We want to sell an MOCVD epitaxy system to university and company research labs: a machine that grows compound semiconductor layers on wafers from metal-organic vapours, ammonia and dilute silane, with hydrogen or nitrogen as carrier. They run three growths a day and change recipes all the time. A run is three 100 mm wafers at about 1,000 °C, turning at 100 rpm or more, at any pressure from 5 to 100 kPa, with up to 30 standard l/min of gas. They need five metal-organic sources. Neither the wafers nor the reactor's inside may meet room air between runs, and that includes swapping the parts that get coated every few weeks.

The room gives us 5.0 m of length, 2.0 m of depth and 2.3 m of height, with people working at both long sides, and the floor takes 3,000 kg. Services come from overhead: 3 x 208 V at 100 A, cooling water at 20 l/min, 3 bar and 20 °C on G3/4, gases on 1/4 inch face seals, 200 mm extraction ducts drawing 600 m³/h each, and a KF40 connection for treated process exhaust. Nothing the operator can touch may pass 60 °C. Anyone on either long side must be able to stop it. If power or air fails, the hazardous gases must shut off and the reactor must flush itself.

Plan on 10 a year. I want build cost under $450,000, so spend it where the layer quality comes from. We're an ordinary vacuum equipment firm: machining, sheet metal, welding, a clean assembly room and a leak detector, with outside suppliers for castings, plastics, ceramics, glass, furnace work, coatings, electronics and automation.

The designer's answer:

**Three jobs that must not share air**

The brief puts toxic and flammable gas, a 1,000 °C reactor and mains electrics into one machine. I give each its own bay. Stacking the electrics on top fails: a body 1.85 m high leaves 0.45 m under the ceiling, which the ducts and service connections need. Putting a 650 mm control cabinet behind the reactor makes the machine about 2.4 m deep against 2.0 m. So the bays stand in line: two openings of 1,750 mm in one welded frame 3,700 mm long, and the cabinet bolted to its end. The body is 4,350 x 1,720 mm.

Both gas-carrying bays are extracted. At 600 m³/h a bay of about 5.4 m³ changes its air some 110 times an hour. The cabinet's fans blow inward, so leaked gas is pushed away from the contactors.

**Keeping room air out**

Opening the reactor to the room and purging afterwards is ruled out. A vacuum robot would work, but three loadings a day don't justify its cost, so the $450,000 decides this: the lid opens into a nitrogen glove box, and wafers enter by a hand-loaded airlock.

The airlock bore is 350 mm, set by the parts that get coated. The quartz liner is 290 mm across and 173 mm long, the exhaust ring 299 mm across. The tray rails stand 307 mm apart, so both pass between them, the liner end-on with the tray drawn out.

A hinged inner door nearly 400 mm across would sweep the space beside the reactor, where the gloves work and the carrier passes. I use gates that back off their seals by 4 mm on a screw, then rise 370 mm on an air cylinder. Both sit outside the airlock tube, so with the airlock pumped out the atmosphere presses them shut. That is 10 kN on a seal circle of 360 mm. For a 15 mm aluminium disc, 1.24 x 0.1 x 180² / 15² gives 18 MPa at the plain centre. Even a disc only as thick as the 5 mm left under the blind holes would see 161 MPa, against a yield of about 240.

**Gas on to the wafers**

Horizontal flow depletes along its path, so each wafer would need its own rotation inside the hot zone. I choose a showerhead 12 mm above one turning carrier. Three 101 mm pockets on a 124 mm circle reach a radius of 112.5 mm, so the carrier is 240 mm across and the holes extend to almost 118 mm.

The two gas families must stay apart until they leave the face. Tubes through stacked plenums would mean about 2,600 tubes with at least two joints each, and every joint is a chance for water to enter the gas or for the gases to mix early. Instead I mill the plenums and water channels from solid 316L, leaving 2 mm ribs where the bores will pass. Face, divider and cover are furnace-brazed on, then the 0.6 mm holes are drilled through the ribs. The holes stand on a 4 mm grid, a third of the gap. The price is depth: the metal-organic holes run through 28 mm, or 47 diameters. That needs proving on a sample.

**Heat, and where it must not go**

A black disc of 240 mm at 1,000 °C radiates 0.045 m² x 149 kW/m² = 6.7 kW from its upper face. Sides, shields and gas take more. Three graphite zones have 8 V x 165 A, 72 V x 130 A and 28 V x 145 A, together 14.7 kW. Separate zones let the edge be trimmed against the middle. The graphite is coated with silicon carbide, except where the terminals need bare contact.

The molybdenum spindle is necked to 7.5 mm for 130 mm. With 900 K across it, it conducts about 34 W; at its full 16 mm it would conduct about 150 W into the magnetic-fluid seal. A 0.64 N·m servo and a 4:1 belt give 2.5 N·m and 150 rpm.

The chamber wall has a 10 mm water space round it, and the lid and base plate have channels of their own. If all heater power and the pump's 2.2 kW reach 20 l/min, the water warms by about 12 K.

**Holding the lid down**

A lid of about 40 kg, 262 mm from its hinge, needs roughly 100 N·m. The 2,500 N actuator has a lever of 59 mm when shut, giving 148 N·m, and about 90 mm when open. Two O-rings of 5.3 mm lie in grooves 4 mm deep, a squeeze of 25% once lid and flange meet. Pumping the gap between them adds about 2 kN, and four spring clamps add 740 N. Over the inner seal's 82,000 mm² that balances 0.33 bar of overpressure before counting the lid's weight. A relief valve opens at 0.03 bar and passes the 20 l/min purge at 0.06. Near atmospheric pressure the O-rings may still hold the lid up by as much as 1.3 mm, so the full squeeze and the 12 mm gap need the vacuum's pull. At 100 kPa that pull is gone. The two O-rings, 2.15 m long together, then push back with about 11 kN if I allow 5 N/mm, far beyond spring clamps that fit on the flange, so screw clamps must draw the lid down; the force needed has to be measured.

**Pressure and exhaust**

30 standard l/min at 5 kPa and 20 °C is 652 l/min, or 39 m³/h. I buy a 100 m³/h dry pump, which leaves a margin for purges, vent gas, the filter and 40 mm pipework. A charcoal scrubber follows it; how long its 45 l bed lasts on ammonia must be worked out before release.

The isolation valve fails shut. Its spring pushes with about 320 N when closed and 560 N at full lift; 5 bar on the piston gives 880 N to open it.

The throttle vane runs with 0.03 mm radial clearance, so it can shut without jamming. This costs upper pressure, as the check shows.

**Sources and failure**

Each of the five sources has its own bath, inlet flow controller, outlet pressure controller and run/vent valve, so a flow settles in the vent line before it switches to the reactor. Source and hydride valves are normally shut. The nitrogen path is normally open. When power fails and the isolation valve closes, the relief valve passes this nitrogen to the scrubber.

**Making ten a year**

Ten sets don't repay dies or casting patterns. The frame is sawn box tube, welded and then powder-coated. Doors and panels are laser-cut and folded, so their shapes are flat blanks with straight bends. Where M6 threads are cut in tube, the wall is 6 mm. Three such deck beams span 1,620 mm; if only two carried an estimated 500 kg at mid-span, they would see about 71 MPa, against a yield of 235.

Chamber parts are 316L: flanges turned from rings, walls rolled and welded, inner surfaces electropolished. Ceramics, quartz and coated graphite go to specialists. Pumps, gas valves, flow controllers, baths, purifier and most electrics are bought, as ten sets a year don't repay developing them.

**Order of assembly**

The frame is welded and coated, then the cabinet is bolted on. Water manifolds, exhaust train and source baths go on the floors. Glove box, airlock and reactor are built and leak-tested on the bench and lowered in as one module. The gas panels follow, with their connecting lines welded in place. Then come the mounting plate, wiring, doors, roofs and panels.

**Check against the brief**

- Room: met with the doors shut, at about 4.40 x 1.80 x 2.05 m over handles, buttons and the roof instrument, within 5.0 x 2.0 x 2.3 m. Missed for service: the cabinet's end doors reach about 5.23 m as they swing, and the front doors need about 2.6 m of depth, which the working aisle has to give. Each end door must fold in half, with its vent moved off the fold, which brings its reach to 4.38 + 0.43 = 4.81 m. That still leaves only 5.00 - 4.38 = 0.62 m to stand in, where about 0.9 m is usual before live 208 V parts, so unless the floor beyond is free, the cabinet may be opened only with the room's supply switched off. Can your aisle spare the front doors' swing?
- Mass: met on estimate. My module estimate is 2,200 kg dry; adding up pieces gives about 2,500 kg. The first machine must be weighed. Even if two of the twelve feet carried the full 3,000 kg, each would see 14.7 kN against a rating of 15 kN.
- Three 100 mm wafers and five sources: met, with three 101 mm pockets and five baths. Speed: met, 150 rpm against 100.
- 1,000 °C: not shown yet. The upper face's 6.7 kW leaves 8.0 kW of heater power for all other losses, which must be added up before release; temperature and uniformity are to be tested.
- Pressure and flow: the pump covers 5 kPa at 30 l/min on paper, with 39 of its 100 m³/h; purge and vent flows have still to be added, and it is to be tested with the filter loaded. 100 kPa is missed. The shut vane leaves about 4.5 mm², which I estimate holds a little over 50 kPa at 20 l/min of nitrogen, and far less with hydrogen or at lower flow. It needs a throttle that seals when shut, with a small control valve beside it, fine enough for hydrogen at the lowest flow and wide enough for 30 l/min of nitrogen at 100 kPa.
- No room air: met by layout for loading wafers and swapping liner and exhaust ring; purity is to be tested. Missed for the exhaust filter: it stands before the isolation valve, so changing its cartridge opens the reactor to the room. So does dropping the base plate. The filter needs a shut-off valve at its inlet, after the relief valve's branch. The elbow has to be shortened to make room for it, and a way found to pump out the new cartridge before it opens. May the base plate be dropped in room air for repairs, if the reactor is baked out afterwards?
- Three runs a day: to be tested, as cooling time governs it.
- Electricity: met on paper against the room's 100 A. I allow 83 A on the inlet behind a 90 A breaker, which is close enough that each phase's current must be summed before release.
- Water, process gas, duct and exhaust connections: met with G3/4, 1/4 inch face seals, 200 mm collars and KF40, all reached from above. Whether 20 l/min at 3 bar serves all four cooling branches is still to be calculated. The machine needs more than the brief lists: compressed air and two nitrogen feeds on 8 mm push-in tube, and two 12 mm exhaust lines for the glove box's and airlock's pumps. Can the room supply these?
- Touchable surfaces under 60 °C: to be tested.
- Stopping from both sides: met with the reactor doors shut, with two buttons in front and one behind, 1,448 mm high. Missed in front when both upper reactor doors are swung right back: the left one hides its own button and the right one covers the cabinet's. The right gas door, swung back, also hides the left button. Stays would still leave both buttons beyond the open doors for whoever is at the gloves, so a third must go on the fixed front rail between the upper and lower reactor doors, which no door covers. It belongs to one side of the gloves, where nobody leans on it, in a guard low enough to clear the doors. Its cable's way and its terminals have to be worked out with it, as the reactor's terminal strip is nearly full.
- Shut-off and flushing on failure: provided by the valves' rest positions; to be proven at commissioning.
- Ten a year: suited to the processes chosen, but the hours per machine aren't added up yet.
- $450,000: not costed. Hand loading, folded sheet and the absence of tooling serve it; the showerhead's drilling works against it. The parts list must be priced before release.

One more weakness: the lid's water hoses run inside the glove box, so a leaking fitting there would spoil the dry nitrogen. The box needs a leak switch on its table that shuts the water stop valves.

The model that follows has none of these six changes yet: lid clamps, end doors, throttle, filter valve, stop button and the box's leak switch. All six hold up its release, the stop button first, because someone may need it in a hurry.

design.py (build123d, millimetres) builds the pieces and their assembly, and ends with product, the parts list, where each made piece names the folder of its shop programs. Its other words: bodies: what moves as one, the first standing still; joins: how the copies of a body hold; joints: a tree, each at 0 in the pose drawn; stops: copies that meet at the end of a range; loops: pins that close a linkage; couples: gears, screws, belts and cables; springs: their two ends; order: each copy with the way it comes from, and how far; show: about six seconds of the product at work; yearly: how many are made in a year; spec: the ratings, loads, sizes and flows of such a product; drives: what moves each axis; tools: tool points with their payload; harnesses: wires and cables with their ends, holds and runs, cut to length. Part 1 of 11:

FILE: design.py
"""MOCVD epitaxy system: gas bay, reactor bay with glove box, and control cabinet.

x runs from the gas end to the control end, y from the operating face backward.
Sizes, features, pieces, then the modules in their order of assembly, the copies and the product.
"""
import re
from collections import Counter, namedtuple
from contextlib import contextmanager
from itertools import pairwise
from math import asin, atan2, copysign, cos, degrees, dist, floor, hypot, pi, radians, sin, sqrt, tan

from build123d import *


def grid(xs, ys):
    return [(x, y) for x in xs for y in ys]


def corners(dx, dy):
    return grid((-dx / 2, dx / 2), (-dy / 2, dy / 2))


def polar(r, angle):
    return r * cos(radians(angle)), r * sin(radians(angle))


def circle_of(d, n, start=0):
    return [polar(d / 2, start + 360 * k / n) for k in range(n)]


def around(centre, points):
    return [(centre[0] + u, centre[1] + v) for u, v in points]


def dovetail(r, z, deep, mouth, wide):
    """The section of a face groove that keeps its O-ring in."""
    return [(r - mouth / 2, z), (r + mouth / 2, z), (r + wide / 2, z + deep), (r - wide / 2, z + deep)]


RIGHT, BACK, UP = Vector(1, 0, 0), Vector(0, 1, 0), Vector(0, 0, 1)
LEFT, FRONT, DOWN = -RIGHT, -BACK, -UP
CUT = Mode.SUBTRACT
MIDDLE = [(0, 0)]
CLEAR = {3: 3.4, 4: 4.5, 5: 5.5, 6: 6.6, 8: 9, 10: 11}  # clearance holes
G_QUARTER = 13.16  # pipe thread G1/4
PITCH = {3: 0.5, 4: 0.7, 5: 0.8, 6: 1, 8: 1.25, 10: 1.5, 12: 1, G_QUARTER: 1.337, 16: 2, 24: 1.5}
CAP_HEAD = {3: (5.5, 2.5), 4: (7, 3), 5: (8.5, 4), 6: (10, 5), 8: (13, 6), 10: (16, 8)}  # head, key
BUTTON_HEAD = {3: (5.7, 2), 4: (7.6, 2.5), 5: (9.5, 3), 6: (10.5, 4)}
NUTS = {"ISO4032 M5": (5, 8, 4.7), "ISO4035 M10": (10, 16, 5), "ISO4035 M24x1.5": (24, 36, 12)}  # thread, flats, height

STEEL, PANEL, SS304, SS316 = "mild steel S235", "steel DC01", "stainless steel 304", "stainless steel 316L"
ALU, ALU_SHEET, MOLY = "aluminium 6061-T6", "aluminium 5052-H32", "molybdenum"
IVORY, STAINLESS, BLACK, GREY = "#e6e2dc paint", "stainless steel", "black plastic", "#c4c6c8 plastic"

# Frame: two bays of 50 box tube, with the control cabinet bolted to their end
TUBE, TUBE_WALL, BAY, DEPTH, HEIGHT, CABINET = 50, 3, 1750, 1720, 1800, 650
BASE = 50  # height of the feet
TOP, DECK = BASE + HEIGHT, 845  # tops of the roof rail and of the waist rail
FRAME = 2 * BAY + 4 * TUBE
LENGTH, SPAN = FRAME + CABINET, DEPTH - 2 * TUBE
GAS_X, REACTOR_X = TUBE + BAY / 2, FRAME - TUBE - BAY / 2  # middles of the two openings
LOWER, UPPER = (BASE + TUBE, DECK - TUBE), (DECK, TOP - TUBE)  # heights of the openings
RAIL_Z = (BASE + TUBE / 2, DECK - TUBE / 2, TOP - TUBE / 2)
SHEET = 2
INFILL = 1.5  # walls that are welded in all round and carry nothing
FLOOR_T, FLOOR_RIM, FLOOR_LAP, TAPPED_WALL, PLUG_T, PLUG_PLAY = 6, 32, 16, 6, 20, 0.5
FLOOR, ROOF = BASE + TUBE + FLOOR_T, TOP + SHEET  # upper faces
FLOOR_PAN, FLOOR_BEAM_PITCH, ROOF_RAIL_Y = (BAY + 2 * FLOOR_LAP, SPAN - 4), 440, 1200
PANEL_RAIL_Y = (590, 1140)  # rails that carry the gas panels
RAIL_HOLES = (-800, 0, 800)
DECK_BEAM_X, DECK_HOLES_Y = (2130, 2670, 3230), (90, 1078, 1230, 1570)  # glove box and purifier
BAR_W, BAR_T, MULLION_W = 25, 5, 100  # stop bars behind doors and panels
FOOT_X, CABINET_FOOT_X, FOOT_IN, FOOT_PLATE_T = (100, 1290, 2410, 3600), (3790, 4230), 150, 16
FOOT_BAR_W = 80  # over the cabinet's feet
JOINT_BOLT_Z = (250, 950, 1650)  # cabinet to frame

# Control cabinet
JAMB, SILL = 45, 70  # flanges round the door opening
LIP_W, LIP_T, LIP_OUT, LIP_NOTCH = 30, 3, 27, 14  # sealing lip
SCREEN_AT, SCREEN, SCREEN_GLASS = (3982, 1534), (428, 310), (332, 244)
SCREEN_CUTOUT, SCREEN_DEPTH, SCREEN_SCREWS, SCREEN_TIE = (404, 286), 50, corners(380, 160), (190, 162, 0)
SOUNDER_AT, STOP_AT, LIT_BUTTONS_AT = (4251, 1618), (4251, 1448), [(4238, 1746), (4269, 1746)]
LIT_BUTTON_DEEP = 58
REAR_STOP_X, REAR_STOP_ACCESS, POST_TIES_Z, REAR_TIES_X = 24, 42, (1300, 950), range(2000, 3401, 350)  # on the rear middle post, and ties from there toward the cabinet
ISOLATOR_DEEP, ISOLATOR_SCREWS, OPERATOR, OPERATOR_HUB = 122, corners(48, 48), (100, 60, 140), 30  # the main breaker's handle on the rear wall
PANEL_HOLE, PANEL_DRILL = 22.3, 22.5  # IEC 60947-5-1 mounting hole, 22.3 +0.4
PLATE_RAIL_Z, PLATE_HOLES_Y = (600, 1720), (-700, 0, 700)
BEARER_X, TRANSFORMER_Y, TRANSFORMER_FEET = (3930, 4090), (-480, 0, 480), 200
FAN_AT, FAN_HOLES = [(3980, 600), (3980, 1120)], corners(104.8, 104.8)
FAN_R, FAN_SLOTS, FAN_SLOT_W = 57, range(-50, 51, 10), 7
INLET_AT = (3800, 1400)  # mains gland in the roof
WIREWAY, WIREWAYS = (304, 144), [(620, 455), (1350, 455)]  # openings to the reactor bay, for power and for signals
CABLE_SLIT, CABLE_SLIT_UP = (220, 64), 15
FLOOR_WAY, CABLE_HOLE = (790, 170), 80  # where cables pass along the floor from bay to bay
END_SENSORS, ROOF_TIE = grid((DEPTH / 2 - 150, DEPTH / 2 + 150), [1799]), (4120, DEPTH / 2)
WALL_STUD, DOOR_STUD, FRAME_STUD, STUD_FACE = (4250, 1120), (DEPTH / 2 - 130, 850), (3400, FLOOR_WAY[0]), 4  # earth studs

# Front doors: x from the line where a pair meets, heights from the floor
DOOR_GAP, DOOR_SEAM = 5, 3
DOOR_T, SEAL_T, SEAL_SQUEEZE = 25, 6, 2
DOOR_STOP_Y = DOOR_T + SEAL_T - SEAL_SQUEEZE
DOOR_EDGE = BAY / 2 - DOOR_GAP
HINGE_X, HINGE_OUT, HINGE_IN, HINGE_LEAF = (BAY - DOOR_GAP) / 2, 7, 157, 41
UPPER_HINGE_Z, LOWER_HINGE_Z = (UPPER[0] + HINGE_IN, UPPER[1] - HINGE_IN), (LOWER[0] + HINGE_IN, 684)
HANDLE_X, UPPER_HANDLE_Z, LOWER_HANDLE_Z = 80, 1362, 464  # spindles
HANDLE_L, HANDLE_HEAD, HANDLE_PEG = 128, 24, 80
CAM_T, CAM_W, CAM_RAMP, CAM_NOSE, CAM_RAMP_X = 5, 20, 7, 2, (10, 50)
LOCK_X, LOCK_Z = 220, 1743
DOOR_SENSOR_X, DOOR_SENSOR_SEAT, DOOR_SENSOR_L, GAS_SENSOR_Z, LOWER_SENSOR_Z = 32, 29, 65, 1700, 650
WINDOW_AT, WINDOW, WINDOW_R, WINDOW_RIM, WINDOW_T, WINDOW_EDGE = (460, 1344), (484, 268), 70, 29, 9, 5
PANE_T, PANE_LAP, WINDOW_GASKET_T, WINDOW_SEAT = 5, 10, 2, 1.4
WINDOW_SCREWS = grid((-160, 0, 160), (-124, 124)) + grid((-232, 232), [0])
DOOR_STOP_BUTTON = (-772, STOP_AT[1])
SWITCH_AT, SWITCH_SCREWS, SWITCH_CABLE = (-28, 1650), [(0, 20), (0, 60)], (-38, 1600)
KEY_BRACKET_Z, KEY_BRACKET_OUT, KEY_BRACKET_SCREWS, KEY_SCREWS = 1755, 32, [(18, -16), (18, 16)], [(-70, -10), (-54, -10)]
KEY_BRACKET_T, KEY_TONGUE, KEY_PLAY = 3, (3, 14), 3

# Screwed panels
PANEL_SEAM, PANEL_SUNK, PANEL_SCREW_IN = 1, 1, 45
PLAIN_W, SERVICE_X, SERVICE_W = 392, 1120, 674.5
REAR_W, REAR_PULL_AT = (BAY - PANEL_SEAM) / 2 - DOOR_GAP, [(0, 150)]
AIR_INLET, AIR_INLETS = (160, 6), grid((-270, -90, 90, 270), range(-260, -219, 20))  # make-up air for the extraction
END_AIR_INLETS = grid((1260, 1440), range(500, 561, 20))  # for the room in front of the source panel
PULLS_AT, PULL_CUTOUT = [(-215, 102), (215, 102)], (106, 66)

# End doors
END_DOOR_OUT, END_DOOR_T, END_DOOR_EDGE, END_DOOR_Z = 35, 20, DEPTH / 2 - 15, (85, 1815)
END_HINGE_Z, END_HINGE_OUT, END_HINGE_IN = (262, 685, 1215, 1638), 26, 4
END_HINGE_BASE, END_HINGE_SCREWS, END_LEAF_SCREWS = 11, (-50, 50), (-22, 22)
END_HANDLE_X, END_HANDLE_Z, END_HANDLE_L = 75, 996, 150
ROD_X, ROD_DEEP, ROD_TIPS, ROD_GUIDE_Z, ROD_GUIDE_ARM = 14, 42, (108, 1792), (150, 1750), 18  # rod latch
END_RIB_X, END_RIB = 620, (60, 1560, END_DOOR_T - SHEET)
ROD_THROW = ROD_X * pi / 2
VENT_AT, VENT, VENT_OPENING, VENT_SCREWS = (410, 255), (272, 210), (216, 160), corners(240, 184)
VENT_PITCH, VENT_SLOT, VENT_STROKE = 23, (118, 10), 11.5
VENT_SLOTS = [((k - 3.5) * VENT_PITCH, 3) for k in range(8)]
VENT_GUIDES, VENT_KNOB = [(-68, 72), (0, 72), (68, 72), (-68, -68), (68, -68)], (-10, -68)
SHUTTER, SHUTTER_Y, KEEPER_T, KEEPER_RECESS, KEEPER_BOSS = (212, 166), 2, 8, 2.3, 8

# Roof
DUCT_AT = {REACTOR_X: (2480, 290), GAS_X: (1000, 1450)}
DUCT_D, DUCT_H, DUCT_FLANGE, DUCT_FLANGE_T, DUCT_HOLES = 200, 138, 240, 3, circle_of(222, 4, 45)
DAMPER_UP, DAMPER_ARM, DAMPER_SET, DAMPER_HOLE, QUADRANT_OUT = 50, 40, 80, 10.3, 130
TAP_ANGLES, TAP_UP = (-37, -26), 110
MONITOR_AT, MONITOR, MONITOR_SCREWS = (2866, 120, 1990), (130, 85, 60), [(-45, 0), (45, 0)]
MONITOR_STAND, MONITOR_FEET = (200, 195), [(-70, 22), (70, 22)]
MONITOR_GLAND, MONITOR_PORTS, ROOF_GROMMET = -30, (18, 42), (2935, 75)

# Where the door switch and the duct monitor plug in, on the table in front of the glove box
SENSOR_BOX_AT, SENSOR_BOX_SCREWS, SENSOR_PORTS, SENSOR_BOX_T = (2030, 95), [(-72, 0), (72, 0)], grid((-45, -15, 15, 45), [0]), 22
DOOR_TIES, RAIL_TIES_X, LOOP_TIE_X, LOOP_TIE_Z, TIE_UP = grid((2620, 2330, 2040), [SWITCH_CABLE[1]]), (2780, 2420, 2060), 1965, 1330, 8

# Glove box and airlock
TABLE_X, TABLE_Y, TABLE_T, TABLE_STUD = (1915, 3300), (76, 1092), 8, (3285, FRAME_STUD[1])
TABLE = DECK + TABLE_T
BOX_X, BOX_Y, BOX_TOP, BOX_T, BOX_FRONT_T = (1930, 2960), (136, 1060), 1700, 3, 12
BOX_WINDOW_AT, BOX_WINDOW, BOX_OPENING, BOX_OPENING_R, BOX_PANE_T = (sum(BOX_X) / 2, 1290), (960, 740), (880, 660), 40, 10
BOX_WINDOW_SCREWS = grid((-465, -232, 0, 232, 465), (-355, 355)) + grid((-465, 465), (-178, 0, 178))
BOX_FRAME_T, BOX_GROOVE, BOX_GASKET = 4, (4, 18), (5, 17)  # groove and gasket: from the opening's edge
GLOVES_AT, GLOVE_PORT = [(-255, -70), (165, -70)], 220
PURIFIER_PORTS, PURIFIER_Z = (-150, 150), 1250
FEED_Y, WATER_STUBS = 900, [(2060, 830), (2720, 830), (2720, 900)]  # where gas and water enter the box
LOCK_D, LOCK_L, LOCK_PLATE_T, LOCK_Y, LOCK_UP = 350, 311, 12, 425, 205
LOCK_START, LOCK_AXIS = BOX_X[1] - BOX_T, TABLE + LOCK_UP
GATE_T, GATE_LIFT, GATE_BACKS_OFF, GATE_PINS = 15, LOCK_D + 20, 4, [(-100, 0), (100, 0)]
GUIDE_X, GUIDE_OUT, GUIDE_SCREWS, SLIDER_L, MOUNT_T = LOCK_D / 2 + 55, 22, 19, 70, 20
MOUNT_Y = (-(SLIDER_L + MOUNT_T) / 2, GATE_LIFT + (SLIDER_L + MOUNT_T) / 2)
SLIDER_SCREWS, MOUNT_SCREWS = [(-GUIDE_SCREWS, -20), (GUIDE_SCREWS, 20)], grid((-GUIDE_SCREWS, GUIDE_SCREWS), MOUNT_Y)
GATE_BAR, GATE_NUT_SCREWS, GATE_TURNS = (42, 72), [(0, -22), (0, 22)], 360 * GATE_BACKS_OFF / 2
WHEEL_Z, WHEEL_SCREW_Z = GATE_BAR[1] + 0.1, 9
PLATE_EDGE, KEEPER_LIP, KEEPER_PLAY, KEEPER_CLEAR, GATE_PORT_Y = GUIDE_X + 32, 6, 0.1, 40, MOUNT_Y[0] - MOUNT_T
WHEEL_NOTCH_Z = WHEEL_Z + WHEEL_SCREW_Z
TRAY_Z, TRAY_W, TRAY_STROKE, TRAY_RAIL_TOP, TRAY_STOP = -23, LOCK_D - 15, 200, -14, (LOCK_D / 2 - 15, 130)
BOX_DRAIN, LOCK_DRAIN, TABLE_DETECTOR = (2830, 950), (3110, LOCK_Y), (3130, 900)
BOX_GAUGE, BOX_RELIEF, TABLE_WAY, TABLE_EYES = (2460, 1010), (2000, 500), (3165, 625), grid((2220, 3020), (100, 1076))
NITROGEN_STUB_L, GAUGE_BOSS_D, GAUGE_BOSS_L, TRANSDUCER_L = 37, 20, 20, 52
WALL_UNION, WALL_UNION_L, BOX_STUBS = (980, TABLE + 24), 17, [(900, 1100), (980, 1060)]
SIGHT_PURGE_AT = (850, 1250)  # through the box's right wall
BOX_SENSOR, RELIEF_STEM, TONGS_AT = (2380, 1010), 24, (2020, 290)
NITROGEN_BLOCK, GAP_BLOCK, BLOCK_PITCH, BLOCK_W, BLOCK_STUB = (3265, 965), (3143, 1035), 40, 60, 20
NITROGEN_STATIONS, GAP_STATIONS = ([(k - (n - 1) / 2) * BLOCK_PITCH for k in range(n)] for n in (4, 3))
NITROGEN_SCREWS, GAP_SCREWS, ACTUATOR_Y, OUTLET_Y = [(-92, 0), (92, 0)], [(-72, 0), (72, 0)], 12, -22
GATE_PIN_Z, GLOVE_SPIGOT, GLOVE_BEAD, GLOVE_BAND = 6, 24, (16, 22), (28, 40)

# Reactor: from its axis and the lid's sealing face
AXIS_X, AXIS_Y, TOP_FLANGE_D, TOP_FLANGE_T = 2400, 620, 560, 30
SEAL_Z = TABLE + TOP_FLANGE_T
BORE, WALL, JACKET, WELD_NECK = 300, 3, 330, 5
PLATE_D, PLATE_TOP, PLATE_BOTTOM, LOWER_FLANGE_T = 400, -200, -225, 20
WALL_Z = (PLATE_TOP + LOWER_FLANGE_T + WELD_NECK, -TOP_FLANGE_T - WELD_NECK)
CORD, GROOVE_W, GROOVE_DEEP = 5.3, 7, 4
DOVETAIL = (4.4, 9)  # mouth and floor of the groove that keeps a gate's seal in
INNER_SEAL, OUTER_SEAL, TABLE_SEAL, FILTER_SEAL = 318, 355, 480, 170
TABLE_BOLTS, PLATE_BOLTS = circle_of(452, 8, 22.5), circle_of(370, 12, 15)
GAUGE_Z, BAFFLE_Z, JACKET_PORT_Z, JACKET_PORT_ANGLE, EXHAUST_Y = -85, -112, (-150, -44), 135, 100
OUTLET_PATH, OUTLET_BEND = [(0, 0, 0), (0, 0, 24), (0, -22, 46)], 24
HOOD_W, HOOD_WALL, HOOD_Y, HOOD_PLAY, COLLECTOR, SHELF_T, PUMPING_HOLE_D = 56, 3, (77, 124), 0.2, (123.7, 145.5), 4, 5
PLATE_WATER, PLATE_WATER_DEEP, COOLING_RING_T = (332, 292), 8, 3  # channel under the chamber seal
PLATE_WATER_PORTS = circle_of(sum(PLATE_WATER) / 2, 2, 35)
SHOWER_GAP, CARRIER_D, CARRIER_T, CONE_Z = 12, 240, 12, (-30, -18)
WAFER, POCKETS, POCKET_DEEP = 100, circle_of(124, 3, 90), 0.6
RIM_GROOVE_D, RIM_GROOVE_Z = CARRIER_D - 8, (-20, -16.5)
HEATER_Z, HEATER_T, TERMINAL_Y, LINK_Z, LINK_T, LINK_L = -34, 3, 9, -155, 5, 48
ZONES = {  # direction of the slit, track width, track radii, and for each terminal its track, side and link angle
    "inner": (270, 12, (28,), ((28, 1, 25), (28, -1, -25))),
    "main": (170, 12, (47, 62, 77, 92), ((47, 1, 45), (92, 1, -90))),
    "outer": (10, 14, (112,), ((112, 1, 122), (112, -1, -122)))}
LINKS = [Rot(0, 0, slit) * Pos(sqrt(r * r - TERMINAL_Y ** 2), side * TERMINAL_Y) * Rot(0, 0, angle) for slit, _, _, ends in ZONES.values() for r, side, angle in ends]
TERMINALS, ELECTRODES = ([tuple((link * Pos(reach, 0)).position)[:2] for link in LINKS] for reach in (0, LINK_L))
SHIELD_Z, SHIELD_T, SHIELD_POSTS, COMB_ANGLES = (-62, -54, -46), 1, [polar(108, a) for a in (70, 215, 315)], (95, 230, 330)
EXHAUST_RING_TOP, ELECTRODE_END, TERMINAL_L, TERMINAL_WATER_Z, LUG_T = -175, -270, 33, -13, 3
TERMINAL_HEADINGS = (0, 0, -65, -90, 80, 60)  # the water passes from each to its neighbour
HOUSING_END, HOUSING_BOLTS, DRIVE_BOLTS, DRIVE_PLATE_T = -335, circle_of(78, 4, 45), circle_of(52, 4, 45), 10
BEARING_Z, BEARING_W, BEARING_SEAT, SEAL_TRACK, FERRO_L, SHAFT_TOP = (-335, -287), 12, 20.01, 19.96, 40, -190
SEAL_WATER_Z, HOUSING_D = BEARING_Z[1] + BEARING_W + FERRO_L / 2, 62
WEEP_Z, WEEP_D = SEAL_WATER_Z + 13, 1.5
PORT_RELIEFS = [(SEAL_WATER_Z, 3.2, 0.7, 2.6), (WEEP_Z, 1, 0.4, 1.5)]  # height, half width, depth, and length of the 15 degree ramps
PULLEY_Z, BELT_CENTRES, BIG_PULLEY, SMALL_PULLEY, HOME_R = -347, 187.5, 113.5, 27.5, 45
SERVO_BOLTS, PLATE_SPIGOT, HOUSING_SPIGOT, SPIGOT_L = circle_of(70, 4, 45), 390, 44, 3
SMALL_GROOVE, SMALL_GROOVE_DEEP = (33.6, 27), 1.9  # for O-rings 27 x 2.5
SPINDLE_PILOT, SPINDLE_STUD, SPINDLE_NECK_D, SPINDLE_NECK = 12, (SHAFT_TOP - 9.5, SHAFT_TOP - 21), 7.5, (SHAFT_TOP + 24, CONE_Z[0] - 6)
SEAL_GAP_PORT, FLANGE_EYES, THERMOCOUPLE_AT, LANCE_AT, LANCE_Z = (0, 172), circle_of(460, 3, 30), (-48, 60), (70, 15), (-260, -70)
POST_STUD, POST_THREAD, POST_HEAD, LOCK_NUT_Z = 8, 11, (12, 4), ELECTRODE_END + 10
INSULATOR_D, INSULATOR_Z, CAP_WALL, CAP_LAP = 17.94, (PLATE_BOTTOM - 25, PLATE_TOP + 30), 0.5, 4
SEAL_GAP_STUB = (0, 192)

# Showerhead lid
LID_D, LID_TOP, FACE_T, COVER_T, WATER_TOP, GAS_FLOOR = 420, 37, 3, 5, 9, 15
DIVIDER_D, DIVIDER_Z, DIVIDER_T, WATER_SPACE_R, PLENUM_R, INNER_ZONE = 270, 25, 3, 140, 128, (152, 148)
ALKYL_DEEP = LID_TOP - DIVIDER_Z - DIVIDER_T
SHOWER_HOLE_D, SHOWER_PITCH, SHOWER_R, RIB_W, CENTRE_BOSS_R, SIGHT_BOSS_R, BOSS_CLEAR = 0.6, 4, 118, 2, 8, 3.5, 4
SIGHTS = [polar(58, angle) for angle in (180, 287)]
SHOWER_BOSSES = [(MIDDLE[0], CENTRE_BOSS_R), *((sight, SIGHT_BOSS_R) for sight in SIGHTS)]
SHOWER_ROWS = range(SHOWER_PITCH - SHOWER_R, SHOWER_R, SHOWER_PITCH)  # along y, to both sides of a feed gallery
ROW_STATIONS = sorted(side * y for side in (-1, 1) for y in range(SHOWER_PITCH, SHOWER_R, SHOWER_PITCH))
HYDRIDE_HOLES, ALKYL_HOLES = ([p for p in grid(SHOWER_ROWS[k::2], ROW_STATIONS) if hypot(*p) < SHOWER_R and all(dist(p, boss) > r + BOSS_CLEAR for boss, r in SHOWER_BOSSES)] for k in (0, 1))
SHOWER_HOLES = HYDRIDE_HOLES + ALKYL_HOLES
ALKYL_INLETS, HYDRIDE_INLETS = [(-50, -55), (94, -64)], [(47, 0), (102, 0)]  # inner and outer zone; each blows on blank floor
TRIM_VALVE_L = 36
GAS_INLETS, WATER_PORTS = ALKYL_INLETS + HYDRIDE_INLETS, grid((-165, 0, 165), [0])
CLAMP_R, CLAMP_ANGLES, CLAMP_H, CLAMP_ARM_Z, CLAMP_LIFT, CLAMP_SWING, CLAMP_BOLTS = 252, (20, 160, 235, 305), 56, 64, 10, 90, [(-13, -13), (13, 13)]
PIVOT, CRANK, CRANK_ANGLE, LID_SWING, RAM_TOP = (262, 55), 100, 50, 75, (345, 430)
CRANK_PIN = around(PIVOT, [polar(CRANK, CRANK_ANGLE)])[0]
RAM_SHUT, RAM_STROKE = hypot(RAM_TOP[0] - CRANK_PIN[0], RAM_TOP[1] - CRANK_PIN[1]), 120
ARM_W, CHEEK_X, CHEEK_T, CRANK_X, CRANK_T, STAND_T = 70, 35.5, 10, 10.5, 8, 12
ARM_BOLTS, STAND_BOLTS, LID_FLOAT = grid((-24, 24), (168, 208)), grid((-62, 62), (241, 261)), CORD - GROOVE_DEEP
LID_EYES, STUB_SHOULDER, SIGHT_SPIGOT, SIGHT_SEAT, SIGHT_TOP = circle_of(360, 3, 30), 1.5, 8, 15, 32
SIGHT_D, SIGHT_WINDOW_T, RETAINER_T, HEAD_NOSE, PURGE_Z, PURGE_SEAT_R, PURGE_ORIFICE = 26, 3, 3, 10, 7.5, 8.5, 1.2

# Clamp flanges to ISO 2861: outside, recess and tube
KF = {25: (40, 26.2, 28), 40: (55, 41.2, 40)}
KF_WEB, NIPPLE_L, PIPE_WALL, SOCKET = 3.9, 60, 2, 5

# Gas system: on a panel, x runs along it, y is the height and z stands out from it
LINE_D, LINE_BORE, LINE_BEND, WATER_D, WATER_BORE, WELD_END = 6, 4, 20, 12, 8, 6.35
LINE_SEAT, WELD_END_SEAT, WATER_SEAT, KF_SEAT = 6.1, 6.4, 12.1, {size: tube + 0.1 for size, (_, _, tube) in KF.items()}  # holes that tubes are welded or brazed into
CONNECTOR_L, WATER_STUB_L, JACKET_STUB_L, WATER_VALVE_L, FLOW_SWITCH_L = 45, 70, 40, 64, 96
GAS_PANEL, GAS_PANEL_T, LINE_UP, CROSS_UP = (1650, RAIL_Z[1] - 20, RAIL_Z[2] + 20), 5, 12.7, 32
FITTING, VALVE_L, GLAND_L, FLOW_L, FILTER_L, REGULATOR_L, SWITCH_L, SWITCH_LINES = 19, 56, 30, 124, 84, 76, 50, 20
HAND_VALVE_SCREWS, VALVE_SCREWS, FLOW_SCREWS, SWITCH_VALVE_SCREWS = [(-9, -9), (9, 9)], MIDDLE, [(-9, -34.5), (9, 34.5)], MIDDLE
HANGER, HANGER_D, HANGER_HEAD, KEYHOLE_L = FLOW_SCREWS[1:], 5, 9, 12
BYPASS_NOSE = 14  # how far its face seals stand below the start of a source's columns
SOURCE_PITCH, SOURCE_Y, SOURCE_START = 260, 250, 990
SOURCE_X = [SERVICE_X + k * SOURCE_PITCH for k in range(-2, 3)]
LEG = FITTING + VALVE_L / 2  # half the distance between a source's two columns
BYPASS_VALVES, BYPASS_SCREW = [(-LEG, -LEG), (0, 0), (LEG, -LEG)], [(0, -7)]
PUSH_X = [SOURCE_X[0] - LEG - k * SOURCE_PITCH / 2 for k in (2, 1)]
SPOOL_L = SOURCE_PITCH / 2 - 2 * FITTING
METER_START = SOURCE_START + VALVE_L + 2 * FITTING
METER_L = FLOW_L + 2 * GLAND_L
SOURCE_SWITCH = METER_START + METER_L + SWITCH_L
HEADER_Z = METER_START + METER_L + SPOOL_L + VALVE_L + FITTING
CARRIER_X, HYDRIDE_X, INLET_TOP, INLET_L = (300, 300 + 4 * FITTING), SOURCE_X[2:], TOP - 20, 30
SUPPLIES = dict(zip((*CARRIER_X, *HYDRIDE_X), ("hydrogen", "nitrogen", "purge nitrogen", "ammonia", "silane")))
SUPPLY_END = INLET_TOP - INLET_L - SPOOL_L - 2 * VALVE_L - FILTER_L - REGULATOR_L
HYDRIDE_SWITCH = SUPPLY_END - METER_L - SWITCH_L
SOURCE_FACE, SUPPLY_FACE = PANEL_RAIL_Y[0] - TUBE / 2 - GAS_PANEL_T, PANEL_RAIL_Y[1] + TUBE / 2 + GAS_PANEL_T
FEED_X, FEED_Z = BOX_X[0] - 20 - 2 * FITTING, (SOURCE_SWITCH - SWITCH_LINES, HYDRIDE_SWITCH + SWITCH_LINES)
GAS_FEEDS = grid((FEED_Y - 2 * FITTING, FEED_Y + 2 * FITTING), FEED_Z)
RUN_X, VENT_X, SEAL_VENT_X, TRAP_L = 1780, (1765, 1720), 2080, 220
BALANCE_AT = ((FRAME - SHEET) / 2, 1180, 1080)  # start of the vent line's pressure controller, on the partition
BALANCE_SCREWS = [(BALANCE_AT[1] + METER_L / 2 + v, BALANCE_AT[2] + u) for u, v in FLOW_SCREWS]
BATH_H, BUBBLER_D, BUBBLER_H, BUBBLER_PORT = 420, 125, 200, 100
BATH_FEET, BATH_LID_SCREWS = [(25, -133), (25, 293)], [(-95, 0), (95, 0)]
SOURCE_ISLAND, SUPPLY_ISLAND, PILOT_PITCH, ISLAND_L = (SERVICE_X, 1660), (850, 1660), 9, 300
ISLAND_SCREWS, DETECTOR_AT, DETECTOR_SCREWS, EAR = [(-160, 0), (160, 0)], (280, 1660), [(0, -68), (0, 68)], 3
DUCT_DETECTOR_AT, DUCT_DETECTOR_SCREWS, PROBE_UP = (DUCT_AT[GAS_X][0], 1765), [p[::-1] for p in DETECTOR_SCREWS], 22
AIR_WAY, AIR_WAYS = (180, 70), grid((520, 1250, 1510), [1755])  # through both panels, so that no room is a pocket under the roof
VALVE_H, SWITCH_H, FLOW_H, PRESSURE_H, BUS_SOCKETS = 82, 98, 120, 100, [(0, -18), (0, 18)]
# Tie points on the gas panels: x, height and heading of the bundle
STICK_TIES = [(x, 1490, 90) for x in SOURCE_X]
PUSH_TIES, HYDRIDE_TIES, CARRIER_TIE = [(640, 1590, 0), (sum(PUSH_X) / 2, 1490, 90)], [(x - SOURCE_PITCH / 2, 1425, 0) for x in HYDRIDE_X], (490, 1480, 0)
SOURCE_RISER = [(150, 900, 90), (110, 1230, 90), (150, 1560, 90), (400, 1760, 0), (780, 1760, 0)]
SUPPLY_RISER, BUS_TIES = [(600, 900, 90), (600, 1180, 90), (600, 1440, 90)], [(1500, 1660, 0), (1725, 1500, 90)]
DUCT_DETECTOR_TIE = (780, DUCT_DETECTOR_AT[1], 180)

# Exhaust train and cooling water
TRAIN_Y, PIPE_BEND, FOOT_T, FOOT_HOLE = 1420, 80, 10, 7
FILTER_D, FILTER_H, FILTER_INLET, FILTER_FLANGE_T, FILTER_LID_T = 168, 386, 296, 15, 12
FILTER_TOP = FOOT_T + FILTER_H + FILTER_FLANGE_T
FILTER_BOLTS, FILTER_FEET = circle_of(202, 6), corners(190, 190)
ANGLE_VALVE, THROTTLE_L, THROTTLE_HALF, THROTTLE_MOTOR = 65, 90, 30, 80
THROTTLE_BORE, VANE_PLAY, VANE_T, VANE_FLATS = 36, 0.06, 1, 35
MOUNT_NECK = (THROTTLE_HALF + 5, THROTTLE_MOTOR - 4)
THROTTLE_BOLTS, STEPPER_BOLTS, VANE_SCREWS = [(0, -24), (0, 24)], corners(31, 31), [(0, -9), (0, 9)]
FILTER_OUTLET = FLOOR + FILTER_TOP + FILTER_LID_T - SOCKET + NIPPLE_L
FORELINE_Z, THROTTLE_X = FILTER_OUTLET + KF_WEB + ANGLE_VALVE, AXIS_X - ANGLE_VALVE - KF_WEB - THROTTLE_L / 2
PUMP_X, PUMP_INLET, PUMP_OUTLET, PUMP_FEET, BELLOWS_L = 1200, (200, 330), (-365, 120), corners(460, 330), 50
SCRUBBER_INLET, SCRUBBER_H, SCRUBBER_FEET, STACK_TOP = 225, 660, corners(330, 330), 1920
SCRUBBER_X = PUMP_X + PUMP_OUTLET[0] - 2 * (KF_WEB + NIPPLE_L) - BELLOWS_L - SCRUBBER_INLET
PIPE_STAND_X, PIPE_STAND, PIPE_STAND_FEET, STAND_SLOT = (1620, 2130), (90, 30, 60, 5), grid((-20, 20), [32]), 14  # width, side and end flanges, sheet
PIPE_CLAMP, PIPE_CLAMP_SCREWS, PIPE_CLAMP_SEAT = (30, 71, 29), grid([0], (-26, 26)), 9
PIPE_STAND_Y, SCROLL_VENTS = TRAIN_Y + PIPE_CLAMP[2], grid([DECK_BEAM_X[-1] + TUBE / 2 + 12], (1260, 1140))  # outlets on the roof, for the box's and the airlock's pump
SCROLL_H, SCROLL_FEET, LINE_VALVE_L = 300, grid((-135, 135), (-50, 250)), 100
DRAIN_Z = FLOOR + SCROLL_H + 2 * KF_WEB + LINE_VALVE_L
MANIFOLD_AT, MANIFOLD_X, MANIFOLD_Z, MANIFOLD_FEET = (2000, 1300), (-50, 50), (136, 496), [(-70, 35), (70, 35)]
RELIEF_L, SCRUBBER_PORT, SCRUBBER_PORT_R = 70, -60, 200  # for the relief valve
PRESSURE_SWITCH_Y, PRESSURE_SWITCH_L, SCROLL_OUTLET = 980, 80, (-75, 190, 215)
PUMP_BELLOWS, ROUGHING_BELLOWS = (KF[40][2], 31), (KF[25][2], 21)  # outside and inside
PUMP_TOP, PUMP_PURGE, SCRUBBER_BOX = 290, (-280, -100), (-235, 300)  # the box's face and underside
HOSE_HOLE, PUMP_WATER = (1060, 280), grid((-90, -50), [170])
LEAK_SWITCH_AT, WATER_STOP_L = {"Reactor": (2200, 1260), "Gas": (1700, 1180)}, 90
BRANCH_Z, MANIFOLD_SCREW_Z, RISER_D, RISER_TOP = (196, 276, 356, 436), (156, 476), 21.3, 1870

GAS_FLOOR_HOLES = [p for x in SOURCE_X for p in around((x, SOURCE_Y), BATH_FEET)] + around((PUMP_X, TRAIN_Y), PUMP_FEET) + around((SCRUBBER_X, TRAIN_Y), SCRUBBER_FEET)
GAS_FLOOR_HOLES += around((PIPE_STAND_X[0], PIPE_STAND_Y), PIPE_STAND_FEET)
REACTOR_FLOOR_HOLES = around((AXIS_X, TRAIN_Y), FILTER_FEET) + around(BOX_DRAIN, SCROLL_FEET) + around(LOCK_DRAIN, SCROLL_FEET) + around(MANIFOLD_AT, MANIFOLD_FEET)
REACTOR_FLOOR_HOLES += around((PIPE_STAND_X[1], PIPE_STAND_Y), PIPE_STAND_FEET)
UPPER_PARTITION_HOLES = [(10, FEED_Y, z) for z in FEED_Z] + [(CLEAR[4], *p) for p in BALANCE_SCREWS]
LOWER_PARTITION_HOLES = [(90, TRAIN_Y, FORELINE_Z + 14), (CABLE_HOLE, *FLOOR_WAY), (CABLE_HOLE, *HOSE_HOLE)]  # foreline with its stub, cables, hoses
SERVICE_INLETS, UNION_L = {"air": (985, 865), "nitrogen": (3230, 960), "pump purge": (PUMP_X + PUMP_PURGE[0], TRAIN_Y + PUMP_PURGE[1])}, 22
DRAUGHT_SWITCH_AT = (1090, 240)
GAS_ROOF_HOLES = [(16.2, *p) for p in (SERVICE_INLETS["air"], SERVICE_INLETS["pump purge"], DRAUGHT_SWITCH_AT)] + [(26, x, SUPPLY_FACE + LINE_UP) for x in SUPPLIES] + [(60, SCRUBBER_X, TRAIN_Y)]
REACTOR_ROOF_HOLES = [(16.2, *SERVICE_INLETS["nitrogen"]), *((WATER_SEAT, *p) for p in SCROLL_VENTS)] + [(38, MANIFOLD_AT[0] + x, MANIFOLD_AT[1] - 25) for x in MANIFOLD_X]

# Isolation valve: heights from where the axes of its ports cross
VALVE_SIDE, VALVE_BORE, VALVE_FOOT, VALVE_SEAT, VALVE_TOP, VALVE_LIFT, VALVE_SOCKET = 70, 60, -32, -24, 53, 20, 3
POPPET_D, POPPET_T, STEM_D, BONNET_SPIGOT, BONNET_T, BONNET_BORE = 50, 8, 16, 9, 8, 24
BARREL_D, BARREL_FLOOR, BARREL_TOP, BARREL_SPIGOT, VALVE_CAP_T, PILOT_PORT_Z = 62, 87, 167, 3, 6, 90.5
PISTON_D, PISTON_Z, PISTON_T, VALVE_BOLTS = 50, 94, 10, corners(54, 54)
BONNET_TOP, STEM_SEAL_Z, VALVE_GROOVE_W, VALVE_GROOVE_DEEP = VALVE_TOP + BONNET_T, 62.5, 4, 2.3
POPPET_SEAL, STEM_SEAL, PISTON_SEAL = 38, 13, 45  # inside diameters
POPPET_CORD, POPPET_GROOVE_DEEP, POPPET_MOUTH, DOVETAIL_CUTTER, DOVETAIL_NECK, DOVETAIL_ANGLE = 3.55, 2.8, 3.2, 6, 3, 55
POPPET_FLOOR, CUTTER_ENTRY = POPPET_MOUTH + DOVETAIL_CUTTER - DOVETAIL_NECK, 6.4
POPPET_GROOVE_R, UNDERCUT_H = (POPPET_SEAL + POPPET_CORD) / 2, (DOVETAIL_CUTTER - DOVETAIL_NECK) / 2 * tan(radians(DOVETAIL_ANGLE))
VALVE_BELLOWS, VALVE_BELLOWS_Z = (46, 30), (VALVE_SEAT + POPPET_T, VALVE_TOP - BONNET_SPIGOT)
VALVE_SPRING_D, VALVE_SPRING_WIRE, VALVE_SPRING_Z = 45, 4.5, (PISTON_Z + PISTON_T, BARREL_TOP - BARREL_SPIGOT)

# Mounting plate: x from the middle of the cabinet, y is the height
MOUNTING_PLATE, MOUNTING_T = (1520, PLATE_RAIL_Z[0] - 30, PLATE_RAIL_Z[1] + 30), 6
MOUNTING_X = FRAME + SHEET + TUBE + MOUNTING_T
ISOLATOR_X = MOUNTING_X + ISOLATOR_DEEP
DUCT_ROWS, DUCT_COLUMNS, ROW_DUCT_L, COLUMN_DUCT_L, DUCT_PITCH = (800, 1060, 1380, 1690), [(-672, 1175), (672, 1175)], 1300, 1070, 40
WIRE_DUCT_W, WIRE_DUCT_H, FINGER_W, COVER_BARB = 40, 100, 8, 0.6
FIELD_ROW, PLC_ROW, HEATER_ROW, MAINS_ROW = 700, 930, 1220, 1535
ROW_DUCT_SCREWS, COLUMN_DUCT_SCREWS, DIN_SCREWS = grid((-500, 500), [0]), grid([0], (-400, 400)), grid((-280, 280), [0])
DIN_RAILS, FIELD_RAIL, FIELD_RAIL_SCREWS = grid([-330], (MAINS_ROW, HEATER_ROW, PLC_ROW)), (0, FIELD_ROW), grid((-610, 0, 610), [0])
CASES = {  # width, height and depth
    "Main breaker": (105, 165, 68), "Mains filter": (90, 165, 120), "Contactor": (75, 120, 90), "Heater controller": (110, 220, 190), "Servo drive": (42, 160, 135),
    "Branch breaker": (53, 85, 76), "Earth block": (60, 66, 50), "Power supply": (125, 125, 130), "Safety relay": (45, 100, 120), "Temperature limiter": (45, 100, 110),
    "PLC": (440, 110, 95), "Terminal strip": (480, 56, 50)}
BREAKER_SCREWS, CONTACTOR_SCREWS, THYRISTOR_SCREWS, SERVO_DRIVE_SCREWS = ([(0, -y), (0, y)] for y in (91, 68, 118, 88))
BOARD_AT, BOARD, BOARD_T, BOARD_R, BOARD_HOLES, BOARD_UP, CHANNEL_PITCH = (300, PLC_ROW), (160, 100), 2, 2, corners(150, 90), 10, 17.5
INTERLOCKS = ("gas_doors", "gas_bay_air", "water_flow", "end_doors", "limiter", "exhaust", "reactor_bay_air", "lower_doors")  # each is 24 V while all is well
BOARD_INPUTS = {net: (k - 3.5) * CHANNEL_PITCH for k, net in enumerate(INTERLOCKS)}
BOARD_PLUGS = {"J1": -62, "J10": 52.5, "J11": 0}  # along the upper edge: supply, stop chains, states for the PLC
SERVO_DRIVE_AT, THYRISTOR_TERMINALS = (530, PLC_ROW), 75
TRANSFORMER_SIZES = {"Inner": (180, 160, 70), "Main": (300, 290, 110), "Outer": (240, 220, 90)}  # width, height and stack of the core

# Cable and tube ways in the reactor bay
BRIDGE_L, BRIDGE_W, BRIDGE_Z, LANE, CROSS_BRIDGE = 970, 150, 450, 20, (2590, 785)
POWER_BRIDGE, SIGNAL_BRIDGE = ((3155, y) for y, _ in WIREWAYS)
BULKHEAD_AT, BULKHEAD_L, BULKHEAD_HEAD, BULKHEAD_PORTS = (2560, 1000), 22, 12, corners(22, 22)
SMALL_ISLANDS, SMALL_ISLAND_SCREWS, AIR_PORTS, AIR_PORT_UP, ISLAND_PAD_T = [(2850, 850), (3190, 770)], [(-72, 0), (72, 0)], range(-54, 55, 12), 18, 6
TABLE_TIES = [(2790, 700, -100), (2730, 470, -115), (2420, 280, 180), (2085, 540, 100)]  # x, y and heading
SHELF_TIES = [(3040, 1030, 90), (3040, 800, 90)]  # in the table beside the glove box
RUNNER_L, RUNNER_W, RUNNER_H, RUNNER_LANE, RUNNER_TIES = 1700, 100, 20, 30, range(-780, 781, SOURCE_PITCH)


# ---------------------------------------------------------------- features, used inside BuildPart


def block(x0, x1, y0, y1, z0, z1, mode=Mode.ADD):
    with Locations(((x0 + x1) / 2, (y0 + y1) / 2, (z0 + z1) / 2)):
        Box(abs(x1 - x0), abs(y1 - y0), abs(z1 - z0), mode=mode)


def slab(w, h, z0, z1, r=0, at=MIDDLE, on=Plane.XY, mode=Mode.ADD):
    """Rectangles with corner radius r, from z0 to z1 over the plane."""
    with BuildSketch(on.offset(z0)) as outline:
        with Locations(*at):
            RectangleRounded(w, h, r) if r else Rectangle(w, h)
    extrude(outline.sketch, z1 - z0, dir=on.z_dir, mode=mode)


def disc(d, z0, z1, at=MIDDLE, on=Plane.XY, mode=Mode.ADD):
    with BuildSketch(on.offset(min(z0, z1))) as outline:
        with Locations(*at):
            Circle(d / 2)
    extrude(outline.sketch, abs(z1 - z0), dir=on.z_dir, mode=mode)


def bore(d, z0, z1, at=MIDDLE, on=Plane.XY):
    disc(d, z0, z1, at, on, CUT)


def core(d):
    """The drill for a thread."""
    return round(d - PITCH[d] + 0.01, 1)


def tap_hole(d, mouth, end, at=MIDDLE, on=Plane.XY):
    """Blind threads; the drill runs on for 2.5 pitches."""
    bore(core(d), mouth, end + copysign(2.5 * PITCH[d], end - mouth), at, on)
    bore(d, mouth, end, at, on)


def slots(length, w, z0, z1, at=MIDDLE, turn=0, on=Plane.XY):
    with BuildSketch(on.offset(z0)) as outline:
        with Locations(*at):
            SlotOverall(length, w, rotation=turn)
    extrude(outline.sketch, z1 - z0, dir=on.z_dir, mode=CUT)


def tie_holes(z0, z1, ties, hand=1):
    """A pair of holes across each (x, y, heading)."""
    bore(6, z0, z1, [p for x, y, heading in ties for p in around((hand * x, y), circle_of(18, 2, heading + 90))])


def hexagon(flats, z0, z1, at=MIDDLE, on=Plane.XY, mode=Mode.ADD):
    with BuildSketch(on.offset(z0)) as outline:
        with Locations(*at):
            RegularPolygon(flats / 2, 6, major_radius=False)
    extrude(outline.sketch, z1 - z0, dir=on.z_dir, mode=mode)


def prism(points, z0, z1, on=Plane.XY, mode=Mode.ADD):
    """An outline through (u, v) or (u, v, corner radius), from z0 to z1 over the plane."""
    with BuildSketch(on.offset(z0)) as outline:
        Polygon(*[p[:2] for p in points], align=None)
        for u, v, r in (p for p in points if len(p) == 3):
            fillet(outline.vertices().sort_by_distance((u, v, 0))[0], r)
    extrude(outline.sketch, z1 - z0, dir=on.z_dir, mode=mode)


def turned(profile, on=Plane.XY, mode=Mode.ADD):
    """A profile of (radius, height) or (radius, height, chamfer), revolved about the plane's normal."""
    with BuildSketch(Plane(on.origin, on.x_dir, -on.y_dir)) as section:
        Polygon(*[p[:2] for p in profile], align=None)
        for r, z, size in (p for p in profile if len(p) == 3):
            chamfer(section.vertices().sort_by_distance((r, z, 0))[0], size)
    revolve(section.sketch, Axis(on.origin, on.z_dir), mode=mode)


def ring(outer, inner, z0, z1, on=Plane.XY, mode=Mode.ADD):
    turned([(inner / 2, z0), (outer / 2, z0), (outer / 2, z1), (inner / 2, z1)], on, mode)


def bent(middle, t, z0, z1, on=Plane.XY):
    """Sheet of thickness t along a middle line with square bends of inside radius t."""
    line = [Vector(*p) for p in middle]
    ways = [(b - a).normalized() for a, b in zip(line, line[1:])]
    sides = {1: [], -1: []}
    for k, p in enumerate(line):
        meeting = ways[max(k - 1, 0):k + 1]
        for side, points in sides.items():
            q = p + sum((UP.cross(w) for w in meeting), Vector()) * (side * t / 2)
            inside = meeting[0].cross(meeting[-1]).Z * side > 0
            points.append((q.X, q.Y, t if inside else 2 * t)[:1 + len(meeting)])
    prism(sides[-1] + sides[1][::-1], z0, z1, on)


def on_circles(sketch, centres, r):
    """The corners of a sketch that lie on these circles."""
    def is_corner(vertex):
        a, b = (edge.tangent_at(Vector(vertex)) for edge in sketch.edges() if any(vertex.is_same(end) for end in edge.vertices()))
        return abs(a.dot(b)) < 0.99
    return [v for v in sketch.vertices() if any(abs(hypot(v.X - x, v.Y - y) - r) < 0.01 for x, y in centres) and is_corner(v)]


def pan(x0, x1, y0, y1, t, sides=0, ends=0, short=0):
    """Sheet with its face at z = 0 and flanges toward -z: 'sides' deep at x0 and x1, 'ends' deep at y0 and y1.
    Inside radius t; the side flanges stop 'short' of each end."""
    dx, dy = 2 * t * bool(sides), 2 * t * bool(ends)
    x0, x1, y0, y1 = x0 + dx, x1 - dx, y0 + dy, y1 - dy
    block(x0, x1, y0, y1, -t, 0)
    xm, ym, high = (x0 + x1) / 2, (y0 + y1) / 2, y1 - y0 - 2 * short
    for depth, root, out, length in ((sides, (x0, ym), LEFT, high), (sides, (x1, ym), RIGHT, high), (ends, (xm, y0), FRONT, x1 - x0), (ends, (xm, y1), BACK, x1 - x0)):
        if depth:
            with BuildSketch(Plane((*root, -2 * t), out, out.cross(UP))) as flange:
                Circle(2 * t)
                Circle(t, mode=CUT)
                Rectangle(2 * t, 2 * t, align=Align.MIN, mode=Mode.INTERSECT)
                with Locations((t, 0)):
                    Rectangle(t, depth - 2 * t, align=(Align.MIN, Align.MAX))
            extrude(flange.sketch, length / 2, both=True)


def pipe(points, d, wall, radius):
    """Tube through the corner points, bent at one centre-line radius."""
    with BuildLine() as path:
        FilletPolyline(*points, radius=radius) if len(points) > 2 else Line(*points)
    with BuildSketch(Plane(points[0], z_dir=Vector(points[1]) - Vector(points[0]))) as section:
        Circle(d / 2)
        Circle(d / 2 - wall, mode=CUT)
    sweep(section.sketch, path.wire())


def o_ring(inside, cord):
    with BuildPart() as part:
        Torus((inside + cord) / 2, cord / 2)
    return part.part


def sleeve(outer, inner, length):
    with BuildPart() as part:
        ring(outer, inner, 0, length)
    return part.part


def thread(d, pitch, start, end, male=False):
    return {"male": male, "d": d, "pitch": pitch, "from": list(start), "to": list(end)}


def tapped(d, z0, z1, at=MIDDLE, male=False, pitch=None):
    """Threads along z, with the pitch from PITCH unless one is given."""
    return [thread(d, pitch or PITCH[d], (*p, z0), (*p, z1), male) for p in at]


# ---------------------------------------------------------------- parts list and fitting

PIECES, PLACES, BODIES = {}, {}, {"frame": []}

JOINS, JOINTS, STOPS, LOOPS, COUPLES, SPRINGS, DRIVES, ORDER = [], [], [], [], [], [], [], []
BENCHES = [ORDER]


def title(make):
    """make_kf40_ring is the piece 'KF40 ring'."""
    if isinstance(make, str):
        return make
    return re.sub(r"(?i)\b(kf\d+|m\d+|plc|din)\b", lambda word: word[0].upper(), make.__name__[5:].replace("_", " ").capitalize())


def listed(**entry):
    def enter(make):
        PIECES[title(make)] = entry if "bought" in entry else {"folder": make.__name__[5:], **entry}
        return make
    return enter


def made(material, finish=STAINLESS, **more):
    return listed(material=material, finish=finish, **more)


def bought(what, finish, grams, **more):
    return listed(bought=what, finish=finish, grams=grams, **more)


def at(x, y, z, out=UP, across=None):
    """A place whose z points 'out'. On a wall its y points up, unless 'across' gives its x."""
    if across is None:
        across = RIGHT if abs(out.Z) > 0.99 else UP.cross(out)
    return Plane((x, y, z), across, out).location


def over(place, points, z=0, flip=False):
    """Places at the points of a place's plane, z above it; flipped, they point the other way."""
    return [place * Pos(u, v, z) * Rot(0, 180 * flip, 0) for u, v in points]


def outward(place):
    return Plane(place).z_dir


def xyz(v):
    return [round(c, 4) + 0 for c in (v.position if isinstance(v, Location) else v)]


def copy_of(piece, place, body=None):
    places = PLACES.setdefault(title(piece), [])
    places.append(place)
    name = f"{title(piece)}-{len(places)}"
    if body:
        BODIES.setdefault(body, []).append(name)
    return name


def place_of(copy):
    piece, number = copy.rsplit("-", 1)
    return PLACES[piece][int(number) - 1]


def step(names, way, travel, **more):
    """One step of the order. 'way' is where it comes from, a list of moves, or a word for fitting in place."""
    if isinstance(way, str):
        how = {"in_place": way}
    elif isinstance(way, list):
        how = {"path": [xyz(move) for move in way]}
    else:
        how = {"from": xyz(way), "travel": travel}
    BENCHES[-1].append({"put": names, **how, **more})


def join(name, **joins):
    for kind, others in joins.items():
        JOINS.extend([name, other, kind] for other in ([others] if isinstance(others, str) else others))


def put(piece, place, way=None, travel=100, body=None, **joins):
    """Fits one copy, along its own z unless a way is given, and joins it: weld=other or [others]."""
    name = copy_of(piece, place, body)
    step([name], outward(place) if way is None else way, travel)
    join(name, **joins)
    return name


def put_all(piece, places, way=None, travel=100, body=None, **joins):
    names = [copy_of(piece, place, body) for place in places]
    step(names, outward(places[0]) if way is None else way, travel)
    for name in names:
        join(name, **joins)
    return names


def put_unit(parts, way=None, travel=100):
    """The parts (piece, place, body) of one bought unit, in one step."""
    names = [copy_of(*part) for part in parts]
    step(names, outward(parts[0][1]) if way is None else way, travel)
    return names


@contextmanager
def aside(name, way, travel=100, **more):
    """What is built on the bench and then goes in as one."""
    BENCHES.append([])
    yield
    steps = BENCHES.pop()
    BENCHES[-1].append({"group": name, "steps": steps})
    step(["@" + name], way, travel, **more)


def fit_screws(head, standard, d, length, places, body, then):
    """'then' gives the moves by which they leave, once out of their holes."""
    PIECES[name := f"{head} screw M{d}x{length}"] = {"bought": f"{standard} M{d}x{length}", "finish": STAINLESS, "material": SS304}
    return put_all(name, places, [outward(places[0]) * (length + 5), *then], body=body)


def cap_screws(d, length, places, body=None, then=()):
    return fit_screws("Cap", "ISO4762", d, length, places, body, then)


def button_screws(d, length, places, body=None, then=()):
    return fit_screws("Button", "ISO7380", d, length, places, body, then)


def joint(name, kind, on, where, axis, span=None, **more):
    """A joint that moves the body of its own name."""
    JOINTS.append({"name": name, "type": kind, "on": on, "moves": name, "at": xyz(where), "axis": xyz(axis), **({"range": span} if span else {}), **more})


def stop(name, value, *between):
    STOPS.append({"joint": name, "at": value, "between": list(between)})


def placed(name, shape):
    return [place * shape for place in PLACES[name]]


# ---------------------------------------------------------------- standard parts


def make_cap_screw(d, length):
    head, key = CAP_HEAD[d]
    with BuildPart() as part:
        disc(d, -length, 0)
        disc(head, 0, d)
        hexagon(key, 0.45 * d, d, mode=CUT)
    return part.part


def make_button_screw(d, length):
    head, key = BUTTON_HEAD[d]
    with BuildPart() as part:
        turned([(0, -length), (d / 2, -length), (d / 2, 0), (head / 2, 0), (0.47 * head, 0.22 * d), (0.22 * head, 0.55 * d), (0, 0.55 * d)])
        hexagon(key, 0.2 * d, d, mode=CUT)
    return part.part


def nut(standard):
    d, flats, height = NUTS[standard]
    with BuildPart() as part:
        hexagon(flats, 0, height)
        bore(d, 0, height)
    return part.part


@listed(bought="ISO4032 M5", finish=STAINLESS, material=SS304)
def make_nut_m5():
    return nut("ISO4032 M5")


@bought("panel nut M22 x 1.5", "zinc steel", 9, threads=tapped(22, 0, 5, pitch=1.5))
def make_panel_nut_m22():
    with BuildPart() as part:
        hexagon(27, 0, 5)
        bore(22, 0, 5)
    return part.part
